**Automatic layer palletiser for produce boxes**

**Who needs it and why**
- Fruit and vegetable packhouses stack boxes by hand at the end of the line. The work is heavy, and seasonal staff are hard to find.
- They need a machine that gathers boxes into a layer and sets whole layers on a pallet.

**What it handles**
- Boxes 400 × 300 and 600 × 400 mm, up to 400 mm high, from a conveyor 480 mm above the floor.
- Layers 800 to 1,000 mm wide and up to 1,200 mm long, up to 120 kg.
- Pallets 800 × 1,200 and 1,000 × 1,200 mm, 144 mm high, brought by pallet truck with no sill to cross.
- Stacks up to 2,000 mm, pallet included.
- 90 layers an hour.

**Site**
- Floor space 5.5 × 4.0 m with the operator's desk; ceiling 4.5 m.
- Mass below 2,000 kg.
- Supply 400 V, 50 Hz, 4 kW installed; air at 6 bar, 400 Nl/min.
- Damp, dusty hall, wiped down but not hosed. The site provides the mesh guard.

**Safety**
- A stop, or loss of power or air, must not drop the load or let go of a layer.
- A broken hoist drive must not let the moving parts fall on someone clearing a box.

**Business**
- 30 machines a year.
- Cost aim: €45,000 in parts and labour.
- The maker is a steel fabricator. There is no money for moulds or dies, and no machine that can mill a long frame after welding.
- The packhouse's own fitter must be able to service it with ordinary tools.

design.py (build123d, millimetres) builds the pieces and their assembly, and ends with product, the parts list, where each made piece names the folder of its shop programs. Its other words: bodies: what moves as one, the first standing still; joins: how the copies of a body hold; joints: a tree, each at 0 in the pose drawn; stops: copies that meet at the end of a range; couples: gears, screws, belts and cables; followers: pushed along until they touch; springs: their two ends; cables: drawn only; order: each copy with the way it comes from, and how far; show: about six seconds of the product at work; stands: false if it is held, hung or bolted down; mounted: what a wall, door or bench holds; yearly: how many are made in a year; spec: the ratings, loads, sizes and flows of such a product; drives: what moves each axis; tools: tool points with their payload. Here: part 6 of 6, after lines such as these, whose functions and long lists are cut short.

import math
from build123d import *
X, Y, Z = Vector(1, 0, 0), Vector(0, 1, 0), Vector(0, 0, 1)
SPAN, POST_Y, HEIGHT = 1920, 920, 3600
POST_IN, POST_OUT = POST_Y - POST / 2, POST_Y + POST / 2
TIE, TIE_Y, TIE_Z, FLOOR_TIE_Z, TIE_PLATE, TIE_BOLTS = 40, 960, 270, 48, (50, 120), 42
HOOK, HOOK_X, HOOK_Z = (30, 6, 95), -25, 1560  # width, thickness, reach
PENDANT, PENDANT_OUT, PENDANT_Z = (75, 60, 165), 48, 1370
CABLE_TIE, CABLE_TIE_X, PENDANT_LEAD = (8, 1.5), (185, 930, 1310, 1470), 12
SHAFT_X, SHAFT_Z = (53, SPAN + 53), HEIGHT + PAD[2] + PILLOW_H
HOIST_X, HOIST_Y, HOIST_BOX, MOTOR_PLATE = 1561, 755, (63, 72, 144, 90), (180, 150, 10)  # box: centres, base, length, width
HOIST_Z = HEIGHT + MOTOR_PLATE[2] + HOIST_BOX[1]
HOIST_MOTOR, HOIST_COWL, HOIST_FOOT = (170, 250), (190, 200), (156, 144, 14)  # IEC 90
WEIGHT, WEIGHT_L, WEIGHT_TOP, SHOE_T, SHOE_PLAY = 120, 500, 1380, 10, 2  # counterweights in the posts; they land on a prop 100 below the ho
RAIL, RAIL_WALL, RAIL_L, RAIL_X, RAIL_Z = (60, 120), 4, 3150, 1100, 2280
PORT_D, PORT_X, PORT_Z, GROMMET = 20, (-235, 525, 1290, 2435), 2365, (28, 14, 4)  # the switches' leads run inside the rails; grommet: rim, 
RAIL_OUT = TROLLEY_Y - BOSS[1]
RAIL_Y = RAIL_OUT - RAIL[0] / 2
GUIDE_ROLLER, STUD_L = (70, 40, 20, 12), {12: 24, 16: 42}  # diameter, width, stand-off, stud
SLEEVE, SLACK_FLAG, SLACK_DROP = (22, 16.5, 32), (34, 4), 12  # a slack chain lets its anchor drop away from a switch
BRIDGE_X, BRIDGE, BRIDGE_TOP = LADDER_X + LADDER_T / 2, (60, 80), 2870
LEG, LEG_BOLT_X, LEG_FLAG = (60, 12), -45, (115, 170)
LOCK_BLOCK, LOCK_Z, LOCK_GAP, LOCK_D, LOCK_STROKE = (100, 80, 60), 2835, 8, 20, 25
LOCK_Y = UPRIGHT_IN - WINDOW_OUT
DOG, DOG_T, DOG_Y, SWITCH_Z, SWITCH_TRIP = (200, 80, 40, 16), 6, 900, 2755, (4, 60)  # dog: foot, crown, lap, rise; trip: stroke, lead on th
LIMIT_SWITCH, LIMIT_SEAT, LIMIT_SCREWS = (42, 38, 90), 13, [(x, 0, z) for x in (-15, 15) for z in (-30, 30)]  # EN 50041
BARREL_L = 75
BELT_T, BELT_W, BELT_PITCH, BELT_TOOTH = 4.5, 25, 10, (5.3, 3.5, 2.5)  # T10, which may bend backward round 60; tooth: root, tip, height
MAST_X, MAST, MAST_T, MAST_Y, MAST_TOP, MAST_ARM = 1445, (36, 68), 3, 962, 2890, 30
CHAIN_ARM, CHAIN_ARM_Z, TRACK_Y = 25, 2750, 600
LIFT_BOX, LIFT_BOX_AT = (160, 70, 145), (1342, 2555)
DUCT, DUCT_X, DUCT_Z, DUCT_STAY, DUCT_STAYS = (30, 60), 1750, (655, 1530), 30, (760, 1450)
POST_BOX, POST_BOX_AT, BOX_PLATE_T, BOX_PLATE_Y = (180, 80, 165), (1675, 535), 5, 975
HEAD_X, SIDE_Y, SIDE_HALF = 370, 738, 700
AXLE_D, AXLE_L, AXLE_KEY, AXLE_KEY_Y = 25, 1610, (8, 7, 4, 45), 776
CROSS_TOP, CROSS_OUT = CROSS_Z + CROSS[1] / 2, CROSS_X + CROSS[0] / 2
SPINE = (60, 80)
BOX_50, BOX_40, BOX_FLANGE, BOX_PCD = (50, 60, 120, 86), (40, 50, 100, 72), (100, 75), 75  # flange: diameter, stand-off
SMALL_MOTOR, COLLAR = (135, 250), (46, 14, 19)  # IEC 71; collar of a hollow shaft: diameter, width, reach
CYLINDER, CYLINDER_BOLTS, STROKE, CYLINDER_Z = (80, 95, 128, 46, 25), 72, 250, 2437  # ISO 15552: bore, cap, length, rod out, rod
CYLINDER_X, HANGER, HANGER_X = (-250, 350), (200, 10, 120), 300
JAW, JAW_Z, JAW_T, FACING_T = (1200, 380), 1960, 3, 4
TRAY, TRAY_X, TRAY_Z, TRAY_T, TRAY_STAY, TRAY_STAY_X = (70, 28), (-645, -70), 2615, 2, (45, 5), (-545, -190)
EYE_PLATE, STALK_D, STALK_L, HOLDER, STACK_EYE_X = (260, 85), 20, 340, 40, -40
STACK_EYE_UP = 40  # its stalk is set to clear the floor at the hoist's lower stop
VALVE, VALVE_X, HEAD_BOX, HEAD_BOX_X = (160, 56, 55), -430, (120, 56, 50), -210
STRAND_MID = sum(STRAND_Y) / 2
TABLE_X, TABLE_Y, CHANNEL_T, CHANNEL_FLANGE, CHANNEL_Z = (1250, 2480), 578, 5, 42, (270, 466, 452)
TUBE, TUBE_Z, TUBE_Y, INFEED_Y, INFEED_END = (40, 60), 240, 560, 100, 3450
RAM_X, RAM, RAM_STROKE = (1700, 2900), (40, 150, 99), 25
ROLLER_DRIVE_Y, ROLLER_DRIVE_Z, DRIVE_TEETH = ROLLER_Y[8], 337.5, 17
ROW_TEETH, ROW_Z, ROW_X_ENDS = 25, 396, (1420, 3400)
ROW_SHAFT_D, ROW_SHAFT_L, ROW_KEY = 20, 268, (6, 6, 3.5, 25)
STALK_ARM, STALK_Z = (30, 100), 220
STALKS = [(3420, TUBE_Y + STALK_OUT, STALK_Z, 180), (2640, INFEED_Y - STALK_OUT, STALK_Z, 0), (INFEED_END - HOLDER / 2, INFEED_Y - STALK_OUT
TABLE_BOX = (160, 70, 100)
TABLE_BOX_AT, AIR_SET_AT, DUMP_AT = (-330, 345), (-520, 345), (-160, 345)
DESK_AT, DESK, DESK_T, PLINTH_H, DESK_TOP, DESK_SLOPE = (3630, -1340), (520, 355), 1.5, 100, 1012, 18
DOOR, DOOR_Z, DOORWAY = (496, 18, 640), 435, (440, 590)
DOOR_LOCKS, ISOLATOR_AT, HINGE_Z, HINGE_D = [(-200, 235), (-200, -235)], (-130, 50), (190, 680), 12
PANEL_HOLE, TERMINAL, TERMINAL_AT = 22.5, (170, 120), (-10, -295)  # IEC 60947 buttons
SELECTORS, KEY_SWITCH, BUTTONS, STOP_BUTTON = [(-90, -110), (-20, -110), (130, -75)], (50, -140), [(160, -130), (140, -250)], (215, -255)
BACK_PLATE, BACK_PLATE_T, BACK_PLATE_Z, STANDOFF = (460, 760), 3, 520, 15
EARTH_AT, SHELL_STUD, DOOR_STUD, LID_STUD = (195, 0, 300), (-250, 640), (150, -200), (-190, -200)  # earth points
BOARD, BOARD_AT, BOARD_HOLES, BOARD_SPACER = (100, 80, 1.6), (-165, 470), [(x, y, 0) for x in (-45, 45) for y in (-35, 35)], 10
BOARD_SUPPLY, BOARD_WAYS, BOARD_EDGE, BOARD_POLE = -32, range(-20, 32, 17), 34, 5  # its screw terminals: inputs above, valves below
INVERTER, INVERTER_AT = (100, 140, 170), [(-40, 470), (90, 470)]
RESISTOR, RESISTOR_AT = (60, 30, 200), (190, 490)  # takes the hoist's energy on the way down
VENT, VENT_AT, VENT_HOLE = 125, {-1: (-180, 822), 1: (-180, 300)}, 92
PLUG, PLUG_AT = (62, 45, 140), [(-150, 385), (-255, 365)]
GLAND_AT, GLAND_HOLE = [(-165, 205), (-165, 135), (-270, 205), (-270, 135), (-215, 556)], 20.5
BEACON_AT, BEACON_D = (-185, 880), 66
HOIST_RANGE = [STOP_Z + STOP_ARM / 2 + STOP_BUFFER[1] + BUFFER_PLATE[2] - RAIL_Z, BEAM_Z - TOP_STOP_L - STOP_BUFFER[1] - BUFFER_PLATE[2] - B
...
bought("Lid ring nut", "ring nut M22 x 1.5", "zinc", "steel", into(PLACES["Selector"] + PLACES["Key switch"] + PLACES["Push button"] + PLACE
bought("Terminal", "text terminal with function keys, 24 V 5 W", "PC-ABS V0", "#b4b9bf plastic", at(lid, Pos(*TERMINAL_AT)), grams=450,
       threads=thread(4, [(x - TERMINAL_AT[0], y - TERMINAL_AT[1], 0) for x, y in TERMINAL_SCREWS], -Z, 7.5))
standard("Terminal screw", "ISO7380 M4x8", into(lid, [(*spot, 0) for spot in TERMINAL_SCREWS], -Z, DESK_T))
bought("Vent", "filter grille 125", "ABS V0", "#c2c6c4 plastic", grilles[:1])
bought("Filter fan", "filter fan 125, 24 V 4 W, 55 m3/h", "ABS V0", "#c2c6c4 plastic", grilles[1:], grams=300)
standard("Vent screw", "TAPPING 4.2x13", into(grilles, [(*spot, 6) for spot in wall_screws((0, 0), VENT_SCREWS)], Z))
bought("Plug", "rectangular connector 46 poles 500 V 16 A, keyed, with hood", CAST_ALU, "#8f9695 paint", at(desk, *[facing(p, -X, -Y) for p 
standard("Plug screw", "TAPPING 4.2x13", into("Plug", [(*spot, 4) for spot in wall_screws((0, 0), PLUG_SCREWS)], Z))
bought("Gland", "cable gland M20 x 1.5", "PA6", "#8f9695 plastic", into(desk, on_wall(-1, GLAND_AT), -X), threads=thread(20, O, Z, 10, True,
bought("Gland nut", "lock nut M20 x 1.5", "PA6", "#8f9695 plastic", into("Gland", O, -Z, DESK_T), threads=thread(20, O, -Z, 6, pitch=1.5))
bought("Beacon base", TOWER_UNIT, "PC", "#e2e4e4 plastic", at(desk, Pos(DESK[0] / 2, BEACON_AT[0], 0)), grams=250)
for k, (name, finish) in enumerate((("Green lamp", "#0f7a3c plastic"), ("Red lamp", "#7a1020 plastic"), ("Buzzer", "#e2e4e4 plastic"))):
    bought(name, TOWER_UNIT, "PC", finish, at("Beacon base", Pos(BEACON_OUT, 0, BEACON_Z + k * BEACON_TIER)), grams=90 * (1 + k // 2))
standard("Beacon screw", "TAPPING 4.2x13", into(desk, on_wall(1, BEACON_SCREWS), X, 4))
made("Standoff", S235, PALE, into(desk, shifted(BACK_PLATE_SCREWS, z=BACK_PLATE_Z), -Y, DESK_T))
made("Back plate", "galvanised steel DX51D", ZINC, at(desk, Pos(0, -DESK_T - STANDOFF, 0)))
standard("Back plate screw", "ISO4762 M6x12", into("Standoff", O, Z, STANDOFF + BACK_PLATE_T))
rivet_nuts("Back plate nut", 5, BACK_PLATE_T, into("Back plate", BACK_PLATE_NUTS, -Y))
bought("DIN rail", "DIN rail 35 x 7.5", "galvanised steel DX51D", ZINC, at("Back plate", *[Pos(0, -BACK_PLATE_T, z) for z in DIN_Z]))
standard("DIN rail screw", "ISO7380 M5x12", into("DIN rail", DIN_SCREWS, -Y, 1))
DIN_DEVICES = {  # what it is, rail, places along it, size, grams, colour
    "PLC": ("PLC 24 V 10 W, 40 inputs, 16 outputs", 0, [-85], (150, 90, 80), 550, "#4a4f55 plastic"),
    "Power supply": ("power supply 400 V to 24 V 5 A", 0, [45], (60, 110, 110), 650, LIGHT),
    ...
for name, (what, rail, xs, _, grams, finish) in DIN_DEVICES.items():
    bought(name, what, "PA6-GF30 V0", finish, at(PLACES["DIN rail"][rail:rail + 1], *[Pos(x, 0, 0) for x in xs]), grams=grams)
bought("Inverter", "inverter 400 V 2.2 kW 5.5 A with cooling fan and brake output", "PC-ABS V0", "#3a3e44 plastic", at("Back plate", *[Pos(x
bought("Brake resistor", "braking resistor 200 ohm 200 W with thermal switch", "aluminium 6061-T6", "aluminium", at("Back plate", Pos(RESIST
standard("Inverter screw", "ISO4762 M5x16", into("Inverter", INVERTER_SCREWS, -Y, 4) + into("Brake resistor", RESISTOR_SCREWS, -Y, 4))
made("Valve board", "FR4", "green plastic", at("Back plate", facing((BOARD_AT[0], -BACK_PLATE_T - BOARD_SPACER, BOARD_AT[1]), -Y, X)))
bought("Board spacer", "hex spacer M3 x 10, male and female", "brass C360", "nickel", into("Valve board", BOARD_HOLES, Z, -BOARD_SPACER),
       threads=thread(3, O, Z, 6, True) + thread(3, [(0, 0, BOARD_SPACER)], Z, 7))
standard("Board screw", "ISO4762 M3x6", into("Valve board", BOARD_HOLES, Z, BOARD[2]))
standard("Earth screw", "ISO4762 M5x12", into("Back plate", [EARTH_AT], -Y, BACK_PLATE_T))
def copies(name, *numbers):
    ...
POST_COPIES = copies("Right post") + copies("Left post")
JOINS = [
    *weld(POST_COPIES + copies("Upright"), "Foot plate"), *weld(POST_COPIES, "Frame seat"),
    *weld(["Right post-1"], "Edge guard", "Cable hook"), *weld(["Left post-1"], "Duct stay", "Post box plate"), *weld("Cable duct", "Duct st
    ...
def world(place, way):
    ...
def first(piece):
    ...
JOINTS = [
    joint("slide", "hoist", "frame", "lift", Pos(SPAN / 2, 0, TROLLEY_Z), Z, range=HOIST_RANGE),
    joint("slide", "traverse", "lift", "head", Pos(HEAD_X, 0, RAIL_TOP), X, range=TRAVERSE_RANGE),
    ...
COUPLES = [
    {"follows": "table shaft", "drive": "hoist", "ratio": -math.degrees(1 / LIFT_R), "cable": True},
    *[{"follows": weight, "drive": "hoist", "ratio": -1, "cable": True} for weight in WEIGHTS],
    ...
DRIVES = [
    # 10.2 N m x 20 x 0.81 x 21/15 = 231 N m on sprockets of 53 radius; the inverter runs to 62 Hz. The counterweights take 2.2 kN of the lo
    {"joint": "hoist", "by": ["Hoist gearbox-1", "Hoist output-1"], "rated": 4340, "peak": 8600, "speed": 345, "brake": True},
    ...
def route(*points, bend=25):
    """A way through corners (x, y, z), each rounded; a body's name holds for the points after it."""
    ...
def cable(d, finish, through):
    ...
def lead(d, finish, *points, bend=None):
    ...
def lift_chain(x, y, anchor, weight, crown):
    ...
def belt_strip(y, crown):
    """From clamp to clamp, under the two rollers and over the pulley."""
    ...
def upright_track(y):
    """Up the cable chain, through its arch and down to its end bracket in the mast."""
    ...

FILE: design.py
TRACK_LOW, TRACK_HIGH, TRACK_END = TRAY_Z + TRAY_T + 14, CHAIN_ARM_Z - CHAIN_ARM / 2, HEAD_X + TRAY_X[1]


def level_track(y):
    """From the mast's arm round to the tray on the head."""
    r, bend = (TRACK_HIGH - TRACK_LOW) / 2, HEAD_X - 400
    return [["lift", (MAST_X - 60, y, TRACK_HIGH), -X], ["head", (bend, y, TRACK_HIGH), -X], ["head", (bend - r, y, TRACK_LOW + r), -Z], ["head", (bend, y, TRACK_LOW), X],
            ["head", (TRACK_END - 30, y, TRACK_LOW), X]]


CONDUIT, LEAD, YELLOW, HOSE, CHAIN_BLACK, WIRE, EARTH = "#8e8f8d plastic", "#b4b5b3 plastic", "#e4dc3c plastic", "#2a2c30 plastic", "#1b1b1c plastic", "#22409a plastic", "#7fb52a plastic"
DESK_X = DESK_AT[0] - DESK[0] / 2


def gland(box, size, k, way, out=0):
    """The mouth of a junction box's gland, or a point that far out from it; k is -1, 0 or 1 and way is 1 on top."""
    return (first(box) * Pos(40 * k, -size[1] / 2, way * (size[2] / 2 + 18 + out))).position


def leaving(box, size, k, way, out=45):
    return gland(box, size, k, way), gland(box, size, k, way, out)


def post_box(k, way, out=45):
    return leaving("Post box", POST_BOX, k, way, out)


def lift_box(k, way, out=45):
    return "lift", *leaving("Lift box", LIFT_BOX, k, way, out)


def table_box(k):
    """Over the top of the box and down in front of it, to below the table."""
    mouth, over = leaving("Table box", TABLE_BOX, k, 1, 30)
    return mouth, over, over + X * 60, Vector(over.X + 60, over.Y, UNDER)


def bond(box):
    """The earth core, from a junction box to the screw beside it."""
    mouth, over = leaving(box, BOXES[box], -1, 1, 20)
    head, out = [(first(box) * Pos(bonding_point(BOXES[box]) - Y * y)).position for y in (5, 35)]
    return lead(4, EARTH, BODY[f"{box}-1"], mouth, over, (out.X, out.Y, over.Z), out, head)


def tail(switch):
    """The way into a proximity switch's plug."""
    return [(switch * Pos(0, 0, BARREL_L + 14 + z)).position for z in (30, 0)]


def in_rail(side, enter, leave, k):
    """In at one grommet of a rail, along its inside and out at another; k parts up to four leads."""
    x, z = 2.6 * (1 if k % 2 else -1), PORT_Z + 2.6 * (1 if k // 2 else -1)
    ports = [x + (port if side < 0 else 2 * RAIL_X - port) for port in (PORT_X[enter], PORT_X[leave])]
    return [(port, side * y, z) for port, y in zip((ports[0], *ports, ports[1]), (RAIL_OUT + 50, RAIL_Y - 8, RAIL_Y - 8, RAIL_OUT + 45))]


def over_bridge(k):
    """From the lift box along the bridge to its far end; k parts the leads."""
    x = BRIDGE_X + BRIDGE[0] / 2 + 4
    return *lift_box(0, 1, 250 + 4 * k), (x + 60, -760, BRIDGE_RUN + 20), (x, -720, BRIDGE_TOP - 6 * k), (x, 740, BRIDGE_TOP - 6 * k)


def down_far_leg(k):
    """Under the bridge's far end and down beside its leg, to the rail."""
    x = BRIDGE_X - LEG[0] / 2 - 4 - 6 * k
    return *over_bridge(k), (BRIDGE_X + BRIDGE[0] / 2 + 4, 780, 2770), (x, 800, 2760), (x, 836, 2700), (x, 836, 2440), (x - 60, 880, 2420)


def to_slack_switch(k):
    over, plug = tail(PLACES["Slack switch"][k])
    return over + (90, 0, -40), over + (50, 0, 25), over + Z * 25, plug


def to_reeds(k):
    return [(PLACES["Lock reeds"][k] * Pos(x, 0, REED_Z[0] - z)).position for x, z in ((70, 60), (17, 60), (17, 10))]


def from_plug(k, *points):
    x, y = DESK_X - PLUG[1] + 6, DESK_AT[1] + PLUG_AT[k][0]
    return lead(28, CONDUIT, (x, y, PLUG_AT[k][1] - PLUG[2] / 2 - 15), (x, y, 90), *points, bend=260)


def from_gland(k, d, *points):
    y, z = DESK_AT[1] + GLAND_AT[k][0], GLAND_AT[k][1]
    return lead(d, CONDUIT, (DESK_X - 28, y, z), (DESK_X - 130, y, z - 20), *points, bend=260)


def coil(turns=3, r=128):
    """The pendant's spare lead, hung on the hook, and its end in the pendant's gland."""
    loops = [["frame", (HOOK_X + (r - 2 * k) * c, -POST_OUT - 11 - 2.5 * k, HOOK_Z + 7 - r + (r - 2 * k * (s < 0)) * s), (-s, 0, c)]
             for k, (c, s) in enumerate([(1, 0), (0, 1), (-1, 0), (0, -1)] * turns)]
    y = -POST_OUT - PENDANT_OUT - PENDANT[1] / 2
    return [*loops, ["frame", (HOOK_X + 95, y + 36, HOOK_Z - 110), Z], ["frame", (HOOK_X + 35, y + 32, HOOK_Z - 30), -X], ["frame", (HOOK_X, y, PENDANT_Z + PENDANT[2] / 2 + 24), -Z]]


def clamp_hoses(k, side, x):
    """From the manifold to both ports of a clamp cylinder."""
    port_z, valve = CYLINDER_Z + CYLINDER[1] / 2, Vector(HEAD_X + VALVE_X - 45 + 30 * k, side * (VALVE[1] / 2 + 10), SPINE_TOP + 30)
    front = side * (HANGER[1] / 2 + CYLINDER[2] + STROKE - 18)
    return [lead(8, HOSE, "head", valve + Z * z, valve + (0, side * (y - 38), z), (valve.X + 25, side * y, CROSS_TOP + 10), *end)
            for y, z, end in ((70, -6, [(x, side * 70, CROSS_TOP + 10), (x, side * 70, port_z + 6), (x, side * 32, port_z + 6)]),
                              (90, 8, [(x - 25, side * 90, CROSS_TOP + 10), (x, front, CROSS_TOP + 35), (x, front, port_z + 12)]))]


def socket(k, side):
    """Out of one of the head box's eight sockets."""
    mouth = Vector(HEAD_X + HEAD_BOX_X - 30 + 20 * k, 13 * side, SPINE_TOP + HEAD_BOX[2])
    return "head", mouth, mouth + Z * 35


def in_desk(d, finish, *points):
    return lead(d, finish, *[p if isinstance(p, str) else Vector(p) + DESK_AT for p in points], bend=20)


def clamp_way(piece, k, way, x=0):
    """From a terminal on top of (way 1) or under a device in the desk, out to the loom in front."""
    high = INVERTER[2] if piece == "Inverter" else DIN_DEVICES[piece][3][1]
    middle = PLACES[piece][k].position - DESK_AT + X * x
    y = -100 if piece == "Inverter" else -48
    return [(middle.X, y, middle.Z + way * high / 2), (middle.X, y, middle.Z + way * (high / 2 + 24)), (middle.X, LOOM_Y, middle.Z + way * (high / 2 + 24))]


def link(d, finish, start, end):
    return in_desk(d, finish, *clamp_way(*start), *reversed(clamp_way(*end)))


def door_loop(x, y):
    """From the door's hinge side through a hanging loop into the desk: 400 of lead, of which the open door draws 300."""
    return (x, y, ISOLATOR.Z), (x, y, ISOLATOR.Z - 150), "frame", (x, y + 70, ISOLATOR.Z - 150), (x, y + 70, 560)


def board_way(x, way):
    """From the loom into the two-pole terminal at x, on the upper (way 1) or lower edge of the valve board."""
    x, y = BOARD_AT[0] + x + BOARD_POLE / 2, -DESK_T - STANDOFF - BACK_PLATE_T - BOARD_SPACER - BOARD[2] - 4
    return [(x, LOOM_Y, BOARD_AT[1] + way * 75), (x, y, BOARD_AT[1] + way * 75), (x, y, BOARD_AT[1] + way * (BOARD_EDGE + 2))]


def under_lid(spot, depth=45):
    return [(LID_FRAME * Pos(*spot, DESK_T - z)).position for z in (depth + 25, depth)]


UNDER, LOOM_Y, SPINE_TOP, BRIDGE_RUN = TUBE_Z - TUBE[1] / 2 - 25, -185, CROSS_TOP + SPINE[1], BRIDGE_TOP + 5
TO_EARTH = [(EARTH_AT[0], y, EARTH_AT[2]) for y in (LOOM_Y, -24)]
DUMP = Vector(TABLE_X[1] + 29, *DUMP_AT)
SWITCHES, ISOLATOR = PLACES["Proximity switch"], Vector(ISOLATOR_AT[0], FRONT_Y - 1 - DOOR[1] + 45, DOOR_Z + ISOLATOR_AT[1])

# Supply rails
#   400 V 3~ 50 Hz, 4 kW, 8 A: mains gland > loop at the door's hinge > isolator > breakers > contactors 1 and 2
#   earth: mains gland > back plate > studs on shell, door and lid; the power cables' earth cores > motors, and > bonding screws on frame, lift frame and table
#   24 V DC 5 A: power supply > safety relay, PLC, terminal, beacon, filter fan and sensors
#   24 V DC, switched, 1 A: safety relay > contactor coils, valve board and both coils of the dump valve
#   air 6 bar, 400 Nl/min: air set > dump valve > lifter valve and rams, and through the upright chain to the lock valve and on through the level chain to the valve block
# Stop circuit
#   A stop button, the limit switch or the site's guard drops the safety relay. Both contactors open, the spring brakes close, and the valve board loses its 24 V.
#   The dump valve's coils follow on the delayed contacts: jaws and lifter have no air, the check valves keep the grip, and the lock bolts are shot whatever the PLC or the board does.
#   The relay restarts only if the contactors' and the dump valve's feedback contacts have closed.
#   The key switch bridges the limit switch while it is held, and the PLC then lets the hoist creep away from the end that its count gives.
#   The PLC also drops the lock valve on any slack switch, or if the count runs faster than commanded (a broken drive chain); it starts the hoist only with both bolts seen drawn back.
# Loads
#   hoist motor 3.4 A and brake: inverter 1, with its brake resistor > power plug > post box > conduit over the post head
#   traverse motor 1.5 A and brake: inverter 2 > power plug > post box > upright chain > lift box > level chain
#   roller and row motors 1.1 A each: starters 1 and 2 > glands > table box
#   count switch, pendant: PLC and safety relay > signal plug > post box
#   two station, one table level, four slack, four lock reed switches and the limit switch: the same, then upright chain > lift box
#   clamp reed switches: the same, then level chain > head box
#   clamp valves (two coils), lock valve, lifter valve, 0.08 A each: PLC > valve board > signal plug or gland
#   dump valve, two coils of 0.08 A and feedback: safety relay > gland > table box
DESK_WIRES = [
    in_desk(12, LEAD, "door", ISOLATOR - X * 5, ISOLATOR + (-5, 52, 0), *door_loop(195, ISOLATOR.Y + 52), (-190, ISOLATOR.Y + 122, 560), (-200, *GLAND_AT[4]), (-DESK[0] / 2 - 28, *GLAND_AT[4])),
    in_desk(10, HOSE, "door", ISOLATOR + X * 5, ISOLATOR + (5, 35, 0), *door_loop(178, ISOLATOR.Y + 35), (200, LOOM_Y, 640), *reversed(clamp_way("Motor breaker", 1, 1))),
    *[link(8, HOSE, *ends) for ends in (
        (("Motor breaker", 1, 1, -12), ("Motor breaker", 0, 1)), (("Motor breaker", 0, -1), ("Power supply", 0, -1)), (("Motor breaker", 1, -1), ("Contactor", 0, -1)),
        (("Contactor", 0, 1), ("Contactor", 1, 1)), (("Contactor", 1, -1), ("Inverter", 0, 1)), (("Contactor", 1, -1, 12), ("Inverter", 1, 1)),
        (("Contactor", 1, -1, -12), ("Starter", 0, 1)), (("Starter", 0, 1, 12), ("Starter", 1, 1)), (("Starter", 0, -1), ("Terminal strip", 0, 1, 10)),
        (("Starter", 1, -1), ("Terminal strip", 0, 1, 35)), (("Inverter", 0, -1), ("Terminal strip", 0, 1, -40)), (("Inverter", 1, -1), ("Terminal strip", 0, 1, 90)))],
    *[link(5, WIRE, *ends) for ends in (
        (("Power supply", 0, 1, -15), ("PLC", 0, 1, 60)), (("Power supply", 0, 1, 15), ("Safety relay", 0, 1)), (("Safety relay", 0, -1), ("Contactor", 0, 1, -12)),
        (("Safety relay", 0, -1, 12), ("Terminal strip", 0, 1, 130)), (("Safety relay", 0, -1, -12), ("Contactor", 1, 1, 12)),
        (("Safety relay", 0, -1, 18), ("Terminal strip", 0, 1, 120)), (("Safety relay", 0, 1, -18), ("PLC", 0, 1, 68)),
        (("PLC", 0, -1, 30), ("Starter", 0, 1, -12)), (("PLC", 0, -1, 40), ("Starter", 1, 1, 12)), (("PLC", 0, -1, 20), ("Inverter", 0, 1, -30)),
        (("PLC", 0, -1, 60), ("Inverter", 1, 1, 30)), (("PLC", 0, -1, -20), ("Terminal strip", 0, 1, -90)))],
    in_desk(4, WIRE, *clamp_way("Safety relay", 0, 1, -9), (-200, LOOM_Y, 900), *board_way(BOARD_SUPPLY - BOARD_POLE, 1)),
    *[in_desk(4, WIRE, *clamp_way("PLC", 0, -1, 11 * k - 69), *board_way(x, 1)) for k, x in enumerate(BOARD_WAYS)],
    *[in_desk(4, WIRE, *clamp_way("Terminal strip", 0, 1, 11 * k - 144), *board_way(x, -1)) for k, x in enumerate(BOARD_WAYS)],
    in_desk(4, WIRE, *clamp_way("Terminal strip", 0, 1, 141), (190, *VENT_AT[1]), (DESK[0] / 2 - 39, *VENT_AT[1])),
    *[in_desk(14, LEAD, *clamp_way("Terminal strip", 0, -1, -60 * k), (-205, y, 190), (-205, y, z), (12 - DESK[0] / 2, y, z)) for k, (y, z) in enumerate(PLUG_AT)],
    *[in_desk(10, LEAD, *clamp_way("Terminal strip", 0, -1, 30 * k + 30), (-180, y, z), (-DESK[0] / 2 - 28, y, z)) for k, (y, z) in enumerate(GLAND_AT[:4])],
    *[in_desk(4, WIRE, *clamp_way("PLC", 0, 1, 14 * k - 60), *under_lid(spot)) for k, spot in enumerate([*SELECTORS, KEY_SWITCH, *BUTTONS])],
    in_desk(4, WIRE, *clamp_way("Safety relay", 0, 1, 19), *under_lid(KEY_SWITCH)),
    in_desk(6, WIRE, *clamp_way("PLC", 0, 1, 35), *under_lid(TERMINAL_AT, 35)), in_desk(5, WIRE, *clamp_way("Safety relay", 0, 1, 12), *under_lid(STOP_BUTTON)),
    in_desk(5, WIRE, *clamp_way("PLC", 0, -1, 68), (220, LOOM_Y, 770), (220, *BEACON_AT), (DESK[0] / 2, *BEACON_AT)),
    in_desk(7, HOSE, *clamp_way("Inverter", 0, -1, 30), (RESISTOR_AT[0] - 24, LOOM_Y, 350), (RESISTOR_AT[0] - 24, -35, 350), (RESISTOR_AT[0] - 24, -35, RESISTOR_AT[1] - RESISTOR[2] / 2)),
    in_desk(5, EARTH, (-DESK[0] / 2, *GLAND_AT[4]), (-215, *GLAND_AT[4]), (-215, -200, 320), *TO_EARTH),
    in_desk(5, EARTH, *clamp_way("Terminal strip", 0, 1, 110), *TO_EARTH),
    *[in_desk(5, EARTH, body, *[(stud * Pos(0, 0, z)).position - DESK_AT for z in (16, 45)], *[(200, -300, 150)] * (body == "door"), "frame", (200, -260, 400), *TO_EARTH)
      for stud, body in zip(PLACES["Earth stud"], STUDS)]]

FLOOR_CABLES = [
    from_plug(0, (3150, -1800, 14), (2800, -2130, 14), (2300, -2150, 14), (2230, -1400, 14), (1900, -1090, 14), *reversed(post_box(-1, -1, 200))),
    from_plug(1, (3200, -1830, 14), (2830, -2170, 14), (2260, -2190, 14), (2265, -1370, 40), (1950, -1060, 40), *reversed(post_box(0, -1, 180))),
    *[from_gland(k, 18, (3080 - 25 * k, -1660 - 10 * k, 9), (2850, -1940 - 22 * k, 9), (2430 - 22 * k, -1930 - 22 * k, 9), (2350 + 22 * k, -1200, 9), (2470 + 20 * k, -800, 30),
                 *reversed(leaving("Table box", TABLE_BOX, k - 1, -1, 110))) for k in range(3)],
    from_gland(3, 9, (3060, -1720, 5), (2800, -2030, 5), (2340, -2020, 5), (2290, -1330, 5), (1900, -1060, 250), (1790, -1050, 740), *reversed(post_box(1, 1, 100)))]

FRAME_CABLES = [
    lead(20, CONDUIT, *post_box(0, 1, 70), (1838, -992, 835), (1838, -992, 1500), (1838, -960, 2200), (1838, -960, 3780), (1800, -880, 3990), (HOIST_X - 10, -790, 3770), (HOIST_X - 150, -HOIST_Y, 3950),
         (HOIST_X - 170, -HOIST_Y, HOIST_Z + HOIST_BOX[0] + HOIST_MOTOR[0] / 2 + 28), bend=130),
    lead(5, LEAD, *post_box(1, 1), (1810, -1010, 700), (1825, -935, 720), (1825, -935, SHAFT_Z), *tail(first("Count switch"))),
    cable(PENDANT_LEAD, CONDUIT, route(*post_box(-1, 1), (1535, -1000, 665), (1535, -TIE_Y, TIE_Z + 26), (1245, -TIE_Y, TIE_Z + 26), (1170, -1030, TIE_Z + 30), (1070, -1030, TIE_Z + 30),
                                       (995, -TIE_Y, TIE_Z + 26), (120, -TIE_Y, TIE_Z + 26), (85, -1010, 400), (45, -1000, 600), (45, -1000, 1200), bend=60) + coil()),
    cable(16, CHAIN_BLACK, route(*post_box(1, -1, 70), (DUCT_X, -MAST_Y - 8, 364), (DUCT_X, -MAST_Y + 2, 420), (DUCT_X, -MAST_Y + 2, DUCT_Z[0]), bend=40) + upright_track(-MAST_Y + 2)
          + route("lift", (MAST_X, -MAST_Y + 2, RAIL_Z + 20), (MAST_X, -MAST_Y + 2, RAIL_Z - 55), *reversed(lift_box(1, -1, 240)), bend=40)),
    cable(8, HOSE, route(DUMP + Y * 26, DUMP + Y * 90, (DUMP.X, DUMP.Y + 90, 110), (DUMP.X, -660, 110), (2300, -760, 80), (1790, -780, 90), (DUCT_X, -MAST_Y + 17, 340),
                         (DUCT_X, -MAST_Y + 17, DUCT_Z[0]), bend=80) + upright_track(-MAST_Y + 17)
          + route("lift", (MAST_X, -MAST_Y + 17, RAIL_Z + 20), (MAST_X, -MAST_Y + 17, RAIL_Z - 35), (1410, -910, RAIL_Z - 35), (1410, -910, 2700))),
    *[cable(26, CHAIN_BLACK, upright_track(-MAST_Y + y)[3:]) for y in (-17, 0, 17)]]

LIFT_CABLES = [
    lead(5, LEAD, *lift_box(0, -1, 190), *in_rail(-1, 2, 3, 1), (STATION_X[0], -900, 2310), *tail(SWITCHES[0])),
    lead(5, LEAD, *lift_box(-1, -1, 170), *in_rail(-1, 2, 0, 0), (STATION_X[1], -900, 2310), *tail(SWITCHES[1])),
    lead(5, LEAD, *lift_box(-1, -1, 150), *in_rail(-1, 2, 1, 2), *to_slack_switch(0)),
    lead(5, LEAD, *lift_box(0, -1, 210), *in_rail(-1, 2, 3, 3), *to_slack_switch(1)),
    lead(5, LEAD, *down_far_leg(0), (300, 880, 2420), *to_slack_switch(2)),
    lead(5, LEAD, *down_far_leg(1), *in_rail(1, 2, 0, 0), *to_slack_switch(3)),
    lead(5, LEAD, *over_bridge(2), (1124, 745, 2800), *tail(SWITCHES[2])),
    lead(5, LEAD, *lift_box(-1, 1), (1230, -862, SWITCH_Z), (SWITCH_X + LIMIT_SWITCH[0] / 2, -862, SWITCH_Z)),
    lead(5, HOSE, *lift_box(0, 1, 240), (1170, -770, BRIDGE_RUN + 30), (1104, -720, BRIDGE_RUN), (1104, -120, BRIDGE_RUN), (BRIDGE_X, -110, BRIDGE_RUN + 55), (BRIDGE_X, -46, BRIDGE_RUN + 60),
         (BRIDGE_X, -46, BRIDGE_TOP + 42)),
    lead(5, YELLOW, *lift_box(-1, 1, 250), (1170, -750, BRIDGE_RUN + 35), (1000, -750, BRIDGE_RUN + 20), *to_reeds(0)),
    lead(5, YELLOW, *over_bridge(3), (1116, 760, BRIDGE_RUN + 20), (1000, 760, BRIDGE_RUN + 20), *to_reeds(1)),
    lead(6, HOSE, "lift", (1410, -910, 2700), (1380, -900, 2900), (1125, -740, BRIDGE_RUN + 20), (1125, 0, BRIDGE_TOP + 11), (BRIDGE_X + 16, 0, BRIDGE_TOP + 11)),
    *[lead(6, YELLOW, "lift", (BRIDGE_X, 46, BRIDGE_TOP + 11), (BRIDGE_X, 80, BRIDGE_TOP + 11), (1058, 90 - 20 * (side < 0), BRIDGE_RUN), (1058, side * 700, BRIDGE_RUN), (940, side * 760, 2900),
           (966, side * LOCK_Y, 2910), (966, side * LOCK_Y, LOCK_Z + 15)) for side in (-1, 1)],
    *[cable(26, CHAIN_BLACK, [["lift", (MAST_X - CHAIN_ARM / 2, y - TRACK_Y, TRACK_HIGH), -X], *level_track(y - TRACK_Y)]) for y in (-17, 17)],
    cable(10, LEAD, route(*lift_box(1, 1, 75), (1420, -880, 2725), (1420, -640, 2725)) + level_track(-TRACK_Y)
          + route("head", (TRACK_END + 25, -540, 2645), (TRACK_END + 25, -480, 2660), (530, -300, 2735), (530, -TRAVERSE_BOX_Y - 46, 2735), bend=50)),
    cable(10, YELLOW, route(*lift_box(1, 1, 65), (1408, -880, 2722), (1408, -640, 2722)) + level_track(8 - TRACK_Y)
          + route("head", (TRACK_END + 12, -540, 2645), (TRACK_END, -420, 2640), (210, -160, 2680), *reversed(socket(3, -1)), bend=50)),
    cable(8, HOSE, route("lift", (1410, -910, 2700), (1432, -860, 2728), (1432, -660, 2728)) + level_track(-8 - TRACK_Y)
          + route("head", (TRACK_END + 36, -545, 2645), (TRACK_END + 20, -400, 2600), (80, -120, 2590), (50, 0, SPINE_TOP + 14), (HEAD_X + VALVE_X + VALVE[0] / 2, 0, SPINE_TOP + 8), bend=40))]

HEAD_CABLES = [
    *[hose for k, place in enumerate(PLACES["Clamp cylinder"]) for hose in clamp_hoses(k, -1 if k < 2 else 1, place.position.X)],
    lead(6, YELLOW, *socket(0, 1), (HEAD_X + VALVE_X + 45, 0, 2690), (HEAD_X + VALVE_X + 45, 0, SPINE_TOP + VALVE[2])),
    lead(6, YELLOW, *socket(0, -1), (40, -130, 2640), (-170, -150, 2560), (-225, -60, 2520), (-240, -60, 2350), (-305, -60, 2345), (-305, -22, 2345), bend=50),
    lead(6, YELLOW, *socket(2, -1), (230, -200, 2640), (260, -520, 2560), (280, -728, 2550), (290, -728, 1875 + STACK_EYE_UP),
         (HEAD_X + STACK_EYE_X - 13, -728, 1875 + STACK_EYE_UP), bend=40),
    *[lead(6, YELLOW, *socket(k, side), (x + 40, side * 170, 2620), (x + 15, side * 260, 2530), (x + 15, side * 300, CYLINDER_Z + CYLINDER[1] / 2), bend=60)
      for k, side, x in ((1, -1, HEAD_X + CYLINDER_X[0]), (1, 1, HEAD_X - CYLINDER_X[1]))]]

TABLE_CABLES = [
    lead(10, LEAD, *table_box(-1), (1500, -140, 160), (1385, -140, 160), (1385, -140, ROLLER_DRIVE_Z - BOX_40[0] - SMALL_MOTOR[0] / 2 - 28)),
    lead(10, LEAD, *table_box(0), (3100, 250, UNDER), (3250, ROW_BOX_Y, UNDER), "lifter", (3250, ROW_BOX_Y, ROW_Z - BOX_40[0] - SMALL_MOTOR[0] / 2 - 28)),
    *[lead(5, YELLOW, *table_box(1), (x - 120, y - 30, UNDER), (x + 40, y - 30, UNDER - 20), (x + 45, y, STALK_Z + STALK_L + 30), (x + 13, y, STALK_Z + STALK_L + 30), bend=40)
      for x, y, _, _ in STALKS],
    lead(5, LEAD, *leaving("Table box", TABLE_BOX, -1, 1, 20), (TABLE_X[1] + 29, -460, 430), (TABLE_X[1] + 29, -460, AIR_SET_AT[1] + 15), (TABLE_X[1] + 29, AIR_SET_AT[0] + 26, AIR_SET_AT[1] + 15)),
    lead(8, LEAD, *leaving("Table box", TABLE_BOX, 1, 1, 25), DUMP + Z * 93, DUMP + Z * 60, bend=25),
    lead(12, HOSE, (DUMP.X, AIR_SET_AT[0] + 26, 330), (DUMP.X, -450, 330), (DUMP.X + 60, -440, 310), (DUMP.X + 60, -230, 310), (DUMP.X, -220, 335), (DUMP.X, DUMP.Y - 26, 335), bend=40),
    *[lead(8, HOSE, DUMP + (36, 0, -20), (DUMP.X + 36, DUMP.Y, UNDER), (x + 70, STRAND_MID - 40, UNDER), (x + 70, STRAND_MID, 290), (x + RAM[0] / 2 + 10, STRAND_MID, 290)) for x in RAM_X]]

CABLES = [
    *[lift_chain(place.position.X, place.position.Y, anchor, weight, "table shaft" if weight == WEIGHTS[3] else "frame")
      for place, anchor, weight in zip(PLACES["Counterweight"], ANCHORS, WEIGHTS)],
    *[belt_strip(side * RAIL_Y + k * (BELT_W - BELT_T) / 4, "traverse shaft" if (side, k) == (1, 0) else "head") for side in (-1, 1) for k in range(-2, 3)],
    *FLOOR_CABLES, *FRAME_CABLES, *LIFT_CABLES, *HEAD_CABLES, *TABLE_CABLES, *DESK_WIRES, *map(bond, BOXES)]


# ---------------------------------------------------------------- order of assembly

def put(pieces, way=Z, travel=80, share=(0, 1), only=None, **more):
    """Steps for the copies of a piece, or of the parts of one unit. They come from way, in the piece's own axes; share (k, n) takes the k-th of n parts of them."""
    pieces, steps = [pieces] if isinstance(pieces, str) else pieces, {}
    count = len(PLACES[pieces[0]])
    for k in only or range(share[0] * count // share[1] + 1, (share[0] + 1) * count // share[1] + 1):
        comes = tuple(round(v, 4) + 0 for v in world(PLACES[pieces[0]][k - 1], way))
        steps.setdefault(comes, []).extend(f"{piece}-{k}" for piece in pieces)
    return [{"put": names, "from": comes, "travel": travel, **more} for comes, names in steps.items()]


def screw(*pieces, **more):
    return [step for piece in pieces for step in put(piece, Z, 90, **more)]


def along(names, *path, **more):
    return [{"put": names, "path": path, **more}]


def threaded(piece):
    return [{"put": [copy], "in_place": "threaded"} for copy in copies(piece)]


def group(name, steps, *path, **more):
    """Built aside, then brought in; the path runs from its place outward."""
    return [{"group": name, "steps": steps}, {"put": ["@" + name], "path": path, **more}]


def post_steps(k):
    steps = put("Foot plate", only=[k + 1]) + along([POST_COPIES[k]], Z * 100) + put("Frame seat", Y, only=[k + 1])
    if k == 0:
        steps += put("Edge guard", -X - Y) + put("Cable hook", -Y)
    if k == 2:
        steps += put("Duct stay", -X) + put("Cable duct", -X) + put("Post box plate", -X) + along(["Duct bush-1"], Z * -14, Y * 100)
    return group(f"post {k + 1}", steps + screw("Post nut", share=(k, 4)), Z * 100)


def weight_steps(k):
    one = dict(share=(k, 4))
    return group(WEIGHTS[k], put("Counterweight", **one) + screw("Weight nut", "Weight anchor", "Weight shoe", "Shoe washer", "Shoe screw", **one), Z * (HEIGHT - WEIGHT_TOP + WEIGHT_L + 100))


def upright_steps(k, side):
    one = dict(share=(k, 2))
    return group(f"upright {k + 1}", put("Foot plate", only=[5 + k]) + put("Upright", **one) + put("Upright cap", **one) + put("Stop arm", Y, **one) + put("Upright stub", Y, **one)
                 + put("Head plate", Y, **one) + put("Knee", X, **one) + put("Trip dog", X, only=[3] if k else [1, 2]) + screw("Upright nut", **one), Y * 300 * side)


def tie_steps(tie, k, plates, *path):
    return group(f"{tie.lower()} {k}", put(tie, only=[k]) + put("Tie plate", -Z, only=plates), *path)


def shaft_steps(k):
    one, blocks = dict(share=(k, 2)), ("Pillow block", "Pillow block ring")
    steps = put("Hoist shaft", **one) + put(blocks, -Y, 1100, only=[3 * k + 2]) + put(blocks, -Y, 250, only=[3 * k + 1, 3 * k + 3]) + put("Hoist key", **one)
    steps += put("Drive sprocket", -Y, 180) + screw("Drive sprocket screw") if k else []
    steps += put("Coupling sprocket", -Y, 150, **one) + put("Lift sprocket", -Y, **one) + screw("Coupling sprocket screw", "Lift sprocket screw", "Pillow set screw", **one)
    return group(SHAFTS[k], steps, Z * 300)


def roller_steps(name, **some):
    return put((name, name + " stud"), **some) + put(name + " nut", Z, 30, **some)


def rail_steps(k, side):
    one, steps = dict(share=(k, 2)), []
    for corner in (2 * k, 2 * k + 1):
        own = dict(share=(corner, 4))
        steps += group(f"trolley {corner + 1}", put("Trolley plate", **own) + put("Chain lug", -Y, **own)
                       + put("Slide pad", -Y, **own) + screw("Slide pad screw", **own) + roller_steps("Guide roller", **own) + put("Trolley shim", Y, **own), Y * 200 * side)
    bosses = range(1, len(NEAR_BOSSES) + 1) if k == 0 else range(len(NEAR_BOSSES) + 1, len(PLACES["Rail boss"]) + 1)
    steps = put("Rail", **one) + put("Rail cap", X, **one) + put("Rail boss", -Y, only=bosses) + ([] if k else put("Sensor plate", -Z)) + screw("Rail nut", "Grommet", **one) + steps
    steps += screw("Trolley bolt", **one)
    return group(f"rail {k + 1}", steps, Y * -300 * side, X * -3500)


def from_outside(last, *pieces):
    """Pieces at the four chain lugs come in from their own side of the machine; last leads from their place."""
    return [step for piece in pieces for k, side in enumerate((-1, 1)) for step in along(copies(piece, 2 * k + 1, 2 * k + 2), last, Y * 300 * side)]


def wheel_steps(name, washers):
    steps = put(name + " axle") + put(name + " nut", Z, 20)
    for k in range(4):
        rings = put((name + " inner ring", name + " outer ring"), share=(k, 4))
        steps += group(f"{name.lower()} {k + 1}", put(name, share=(k, 4)) + rings, world(PLACES[name][k], Z) * 120)
    return steps + put("Axle washer", only=washers) + screw(name + " screw")


def jaw_steps(k):
    one = dict(share=(k, 2))
    steps = (put("Jaw sheet", **one) + put("Jaw arm", Z, **one) + put("Jaw rib", X, **one) + along([f"Jaw strut-{k + 1}"], Y * 80 * (2 * k - 1)) + put("Jaw stay", -Y, **one)
             + put("Jaw beam", **one) + put("Jaw cheek", **one) + put("Rack lug", Y, **one) + put("Grip facing", Y, **one) + screw("Facing screw", **one) + roller_steps("Jaw roller", **one))
    drawn_in = {piston: Y * 120 * (1 - 2 * k) for piston in copies("Clamp piston", 2 * k + 1, 2 * k + 2)}
    return group(JAWS[k], steps, Z * 900, aside=drawn_in) + along(copies("Jaw keeper nut", 2 * k + 1, 2 * k + 2), Y * 100 * (1 - 2 * k))


HEAD_STEPS = [
    *put("Cross beam"), *put("Side plate", -Y), *put("Stop lug", -Y), *put("Station flag", -Z), *put("Eye plate", -Z), *put("Stalk holder", -Y, only=[4]), *screw("Cross beam nut"),
    *group("spine", put("Spine") + put("Spine plate", -X) + put("Cylinder hanger", -Z) + put("Torque plate", -Y) + put("Blade strap", -Z) + put("Pinion block", -Z)
           + screw("Spine nut"), Z * 500), *screw("Spine bolt"),
    *put(("Clamp cylinder", "Clamp piston"), -Z, 150), *screw("Cylinder screw"), *jaw_steps(0), *jaw_steps(1), *put("Rod nut", Z, 40),
    *along(["Centring pinion-1", *copies("Rack")], Z * -300), *screw("Rack screw", "Rack roller", "Shoulder screw"),
    *put(("Jaw keeper", "Jaw keeper stud")), *group("tray", put("Track tray") + put("Tray stay", -Z), Y * 13, Z * 300), *along(copies("Tray screw"), Y * 13, X * 60, Z * 300),
    *put(("Traverse gearbox", "Traverse motor", "Traverse output"), Z, 300), *screw("Traverse gearbox screw"),
    *put(("Traverse bearing", "Traverse bearing ring"), Z, 200), *screw("Traverse bearing washer", "Traverse bearing bolt", "Traverse bearing nut"), *put("Traverse shaft", -Y, 1000),
    *along(["Traverse key-2"], Y * -AXLE_KEY[3], Z * 150), *put("Traverse key", only=[1, 3]), *put("Shaft coupling", Y, 120), *put("Far traverse shaft", -Y, 800),
    *along(["Traverse key-5"], Y * FAR_KEYWAYS[1][1], Z * 150), *put("Traverse key", only=[4]), *screw("Coupling screw", "Traverse output screw", "Traverse bearing set screw"), *put("Pulley", -Y), *screw("Pulley screw"),
    *wheel_steps("Wheel", range(1, 5)), *wheel_steps("Belt roller", range(5, 9)),
    *put("Blade", -Y, 20), *put("Blade clamp", -Y), *screw("Blade screw"),
    *put("Valve block"), *put("Head box"), *screw("Spine screw"), *put("Layer photocell", -X), *screw("Layer photocell screw")]

TABLE_STEPS = [
    *put("Far table tube"), *put("Table cross tube"), *put("Near table tube"), *put("Infeed cross tube"), *put("Infeed tube"), *put("Table leg", -Z), *put("Drive channel"), *put("Entry channel"),
    *put("Guide stay", Y), *put("Outrigger", X), *put("Stalk arm"), *put("Stalk holder", -Y, only=[1, 2, 3]), *screw("Ram nut", "Levelling nut"), *put("Levelling foot", -Z, 130),
    *put(("Ram", "Ram plate")), *screw("Ram screw"),
    *group("roller drive", put("Drive plate") + put("Drive pillar", -Z) + screw("Pillar bolt", share=(0, 2)) + put(("Roller gearbox", "Roller motor", "Roller output"), Y)
           + put("Roller pinion", Y, 50) + screw("Roller pinion screw", "Roller gearbox screw"), Z * 300), *screw("Pillar bolt", share=(1, 2)),
    *group("strands", put("Lift bar") + put("Strand beam") + put("Strand fork") + put("Strand end plate") + put("Strand bearing plate") + screw("Strand nut") + put("Chain guide") + screw("Chain guide screw")
           + [step for k in (1, 2) for step in group(f"row idler {k}", put(("Row idler", "Row idler ring"), only=[k]) + put("Row axle", only=[k]), Z * 150)] + screw("Row axle screw")
           + put(("Row bearing", "Row bearing ring"), Z, 150) + screw("Row bearing washer", "Row bearing bolt")
           + put(("Row gearbox", "Row motor", "Row output"), -Z, 250) + screw("Row gearbox screw") + group("keyed row shaft", put("Row shaft") + put("Row key", only=[2]), Y * (ROW_SHAFT_L + 50))
           + put("Row key", only=[1, 3]) + screw("Row output screw", "Row bearing set screw") + put("Row sprocket", -Y) + screw("Row sprocket screw") + threaded("Row chain"), Z * 300), *screw("Lift bar bolt"),
    *put(("Return idler", "Return idler ring")), *screw("Return idler bolt", "Return idler nut"),
    *put(("Table roller", "Roller spindle"), Y, 150), *screw("Spindle screw"), *threaded("Pinion chain"), *threaded("Table chain"),
    *group("fence", put("Fence") + put("Chain keeper", -Z), Z * 80), *screw("Fence screw"),
    *group("side guide", put("Side guide") + put("Guide arm", Y), Z * 100), *screw("Guide bolt", "Guide washer", "Guide nut"),
    *put("Table box", -Y), *screw("Table box screw"), *put("Air set", X), *put("Dump valve", X), *screw("Air set screw")]


def earth_steps(k):
    return put("Earth stud", -Z, only=[k]) + screw("Earth washer", "Earth nut", only=[k])


DESK_STEPS = [
    *put("Plinth front"), *put("Plinth side"), *along(copies("Plinth nut", 1, 3), Z * -20, Y * 100, Z * 100), *along(copies("Plinth nut", 2, 4), Z * -20, Y * -100, Z * 100),
    *group("desk body", put("Desk shell") + earth_steps(1) + put("Standoff") + put("Desk floor", -Z) + put("Desk front", -Y) + screw("Lid nut") + put("Door rim", -Y, only=[1]) + put("Door rim", -Y, only=[2])
           + put("Hinge pin", -Y), Z * 100),
    *group("door", put("Desk door") + put("Hinge socket", X) + earth_steps(2) + put("Door seal", Y), Z * 21, Y * -300, turn={"at": hinges[0].position, "axis": Z, "angle": 90}),
    *screw("Plinth screw"),
    *group("back plate", put("Back plate") + screw("Back plate nut") + put("DIN rail", -Y) + screw("DIN rail screw") + [step for name in (*DIN_DEVICES, "Inverter", "Brake resistor") for step in put(name, -Y)]
           + screw("Inverter screw", "Board spacer", "Valve board", "Board screw", "Earth screw"), Y * -20, Z * 1000),
    *screw("Back plate screw", "Vent", "Filter fan", "Vent screw", "Plug", "Plug screw", "Gland", "Gland nut"), *put(("Lock housing", "Lock knob")), *screw("Isolator", "Door ring nut", "Lock cam", "Lock cam screw"),
    *group("lid", put("Desk lid") + earth_steps(3) + put("Lid seal", -Z) + screw("Selector", "Key switch", "Push button", "Stop button", "Lid ring nut", "Terminal", "Terminal screw"), Z * 200), *screw("Lid screw", "Lid lock"),
    *put(("Beacon base", "Green lamp", "Red lamp", "Buzzer"), X), *screw("Beacon screw")]

ORDER = [
    *[step for k in range(4) for step in post_steps(k)], *[step for k in range(4) for step in weight_steps(k)],
    *group("top frame", put("Side beam") + put("End beam") + put("Beam cap", -Y) + put("Corner plate", -Z) + put("Bearing pad") + put("Motor plate") + put("Jack lug") + put("Top stop", -Z)
           + put("Drive idler bracket") + put("Count bracket") + along(copies("Tension bracket"), Z * 80) + screw("Side beam nut"), Z * 400), *screw("Seat bolt"),
    *upright_steps(0, -1), *upright_steps(1, 1), *screw("Head plate bolt"),
    *tie_steps("Long tie", 1, [1, 2], Y * -200), *tie_steps("Long tie", 2, [3, 4], Y * 200), *tie_steps("Short tie", 1, [5, 6], Y * -200), *tie_steps("Short tie", 2, [7, 8], Y * 200),
    *tie_steps("Floor tie", 1, [9, 10], X * 300), *put("Tie plate", only=[11, 12]), *screw("Tie bolt"),
    *put("Ladder", Y, 200), *put("Ladder screw", Z, 200), *screw("Hoist buffer"), *[{"put": [tie], "in_place": "tied"} for tie in copies("Cable tie")],
    *shaft_steps(0), *shaft_steps(1), *screw("Pillow washer", "Pillow bolt"), *put("Count switch", Z, 65), *put("Count switch nut", Z, 40),
    *group("hoist drive", put(("Hoist gearbox", "Hoist motor", "Hoist brake", "Hoist output")) + put("Hoist pinion", -Y) + screw("Hoist pinion screw"), Z * 300), *screw("Hoist washer", "Hoist bolt"),
    *group("jack", screw("Jack screw") + put("Jack nut", -Z, 50), X * 50, Z * 200),
    *put("Idler spacer"), *put(("Idler", "Idler ring")), *screw("Idler bolt", "Idler washer", "Idler nut"), *threaded("Drive chain"), *threaded("Coupling chain"),
    *put("Near guard"), *put("Far guard"), *screw("Guard screw"),
    *rail_steps(0, -1), *rail_steps(1, 1), *put("Chain anchor", Z, 150),
    *from_outside(Z * -150, "Anchor sleeve", "Slack spring", "Slack flag", "Anchor nut", "Anchor lock nut"), *from_outside(Z * 90, "Slack switch", "Slack switch nut"),
    *group("head", HEAD_STEPS, Z * 600, X * -2000),
    *[step for k, side in enumerate((-1, 1)) for step in along(copies("Keeper", 2 * k + 1, 2 * k + 2) + copies("Keeper stud", 2 * k + 1, 2 * k + 2), Y * side * (STUD_L[GUIDE_ROLLER[3]] + 0.5), Z * -250)],
    *put("Keeper nut", Z, 20),
    *group("bridge", put("Bridge beam") + put("Bridge leg", X) + put("Leg rib", -Y) + put("Buffer plate", -Z, only=[1, 2]) + put("Buffer plate", only=[3, 4]) + screw("Bridge nut"),
           Z * 250, X * -500, Z * 270, Y * -2500),
    *put("Bridge bolt", Z, 40), *[step for block, side in zip(copies("Lock block"), (1, -1)) for step in along([block], Z * 90, Y * 70 * side, X * -300)],
    *along(copies("Lock block bolt", 1, 2), Y * 300, Z * 1200), *along(copies("Lock block bolt", 3, 4), Y * -300, Z * 1200),
    *put("Lock bolt", -Z, 120), *put(("Lock cylinder", "Lock piston", "Lock reeds"), -Z), *put("Lock valve"), *screw("Lock valve screw"), *put("Switch shim", X, 120), *put(("Limit switch", "Limit plunger"), X, 120),
    *put("Limit switch screw", Z, 52),
    *[step for k in range(4) for step in group(f"belt anchor {k + 1}", put("Anchor foot", share=(k, 4)) + put("Anchor tower", share=(k, 4)), Z * 150)],
    *screw("Anchor foot bolt", "Tension screw", "Rail buffer", "Belt clamp", "Belt end", "Belt cap", "Belt clamp screw"),
    *group("mast", put("Mast") + put("Mast arm", Y) + put("Mast foot", Y) + put("Track arm", Y) + put("Lift box plate", -X), Y * -500), *along(copies("Mast bolt"), Y * -40, X * 100),
    *put("Lift box", -Y), *screw("Lift box screw"), *put("Cable chain end", X), *screw("Cable chain end screw"),
    *put("Proximity switch", Z, 400, only=[1, 2]), *put("Switch nut", Z, 400, only=[1, 2]), *along(["Proximity switch-3"], Y * -200, Z * 1200), *along(["Switch nut-3"], Y * -150, Z * 1200),
    *put("Post box", -Y), *screw("Post box screw"), *put("Cable chain"), *screw("Cable chain screw"), *along(["Pendant-1", "Pendant stop-1", "Pendant start-1", "Pendant selector-1"], Z * 30, Y * -150),
    *group("table", TABLE_STEPS, Z * 120, X * 1500), *put("Stalk", Z, 350, only=[1, 2, 3]), *put("Stalk", Z, only=[4]), *screw("Holder screw", "Photocell", "Photocell screw"),
    *put("Bonding screw", Z, 30), *group("desk", DESK_STEPS, Z * 100)]

GRIP = 136
product = {
    "name": "Automatic layer palletiser gantry",
    "yearly": 30,
    "pieces": PIECES,
    "bodies": {body: [copy for copy, on in BODY.items() if on == body] for body in dict.fromkeys(BODY.values())},
    "joins": JOINS,
    "joints": JOINTS,
    "couples": COUPLES,
    "stops": [{"joint": "hoist", "at": HOIST_RANGE[0], "between": ["Buffer plate-1", "Hoist buffer-1"]}, {"joint": "hoist", "at": HOIST_RANGE[1], "between": ["Buffer plate-3", "Hoist buffer-3"]},
              {"joint": "traverse", "at": TRAVERSE_RANGE[0], "between": ["Stop lug-1", "Rail buffer-1"]}, {"joint": "traverse", "at": TRAVERSE_RANGE[1], "between": ["Stop lug-2", "Rail buffer-2"]},
              *[{"joint": anchor, "at": end, "between": [f"{piece}-{k}", f"Chain lug-{k}"]} for k, anchor in enumerate(ANCHORS, 1) for end, piece in ((0, "Anchor sleeve"), (-SLACK_DROP, "Chain anchor"))]],
    "springs": [{"copy": spring, "from": ["lift", lug.position], "to": [anchor, seat.position]}
                for spring, anchor, lug, seat in zip(copies("Slack spring"), ANCHORS, lug_holes, PLACES["Slack spring"])],
    "followers": [{"joint": "limit plunger", "between": ["Limit plunger-1", "Trip dog-1", "Trip dog-2"], "toward": -1}],
    "drives": DRIVES,
    "tools": [{"on": "Spine-1", "at": [HEAD_X, 0, JAW_Z + JAW[1] / 2], "payload_kg": 120}],
    "cables": CABLES,
    "order": ORDER,
    "show": [{"move": {"lifter": RAM_STROKE, "row chains": 720, "traverse": TABLE_STATION}, "seconds": 1.2},
             {"move": {"lifter": 0, "rollers": -720, "hoist": TABLE_LEVEL}, "seconds": 1.2},
             {"move": {"near jaw": GRIP}, "seconds": 0.5},
             {"move": {"hoist": -600}, "seconds": 0.8},
             {"move": {"traverse": PALLET_STATION}, "seconds": 1.1},
             {"move": {"hoist": PALLET_LEVEL}, "seconds": 0.9},
             {"move": {"near jaw": 0}, "seconds": 0.4},
             {"move": {"hoist": 0}, "seconds": 0.9},
             {"move": {"traverse": 0, **{lock: LOCK_STROKE for lock in LOCKS}}, "seconds": 0.3}],
    "stands": False,
    "mounted": copies("Foot plate") + copies("Levelling foot") + copies("Plinth front"),  # anchored to the floor, inside the site's mesh guard
    "spec": {"grams": 1640000, "volts": 400, "watts": 4000},
}
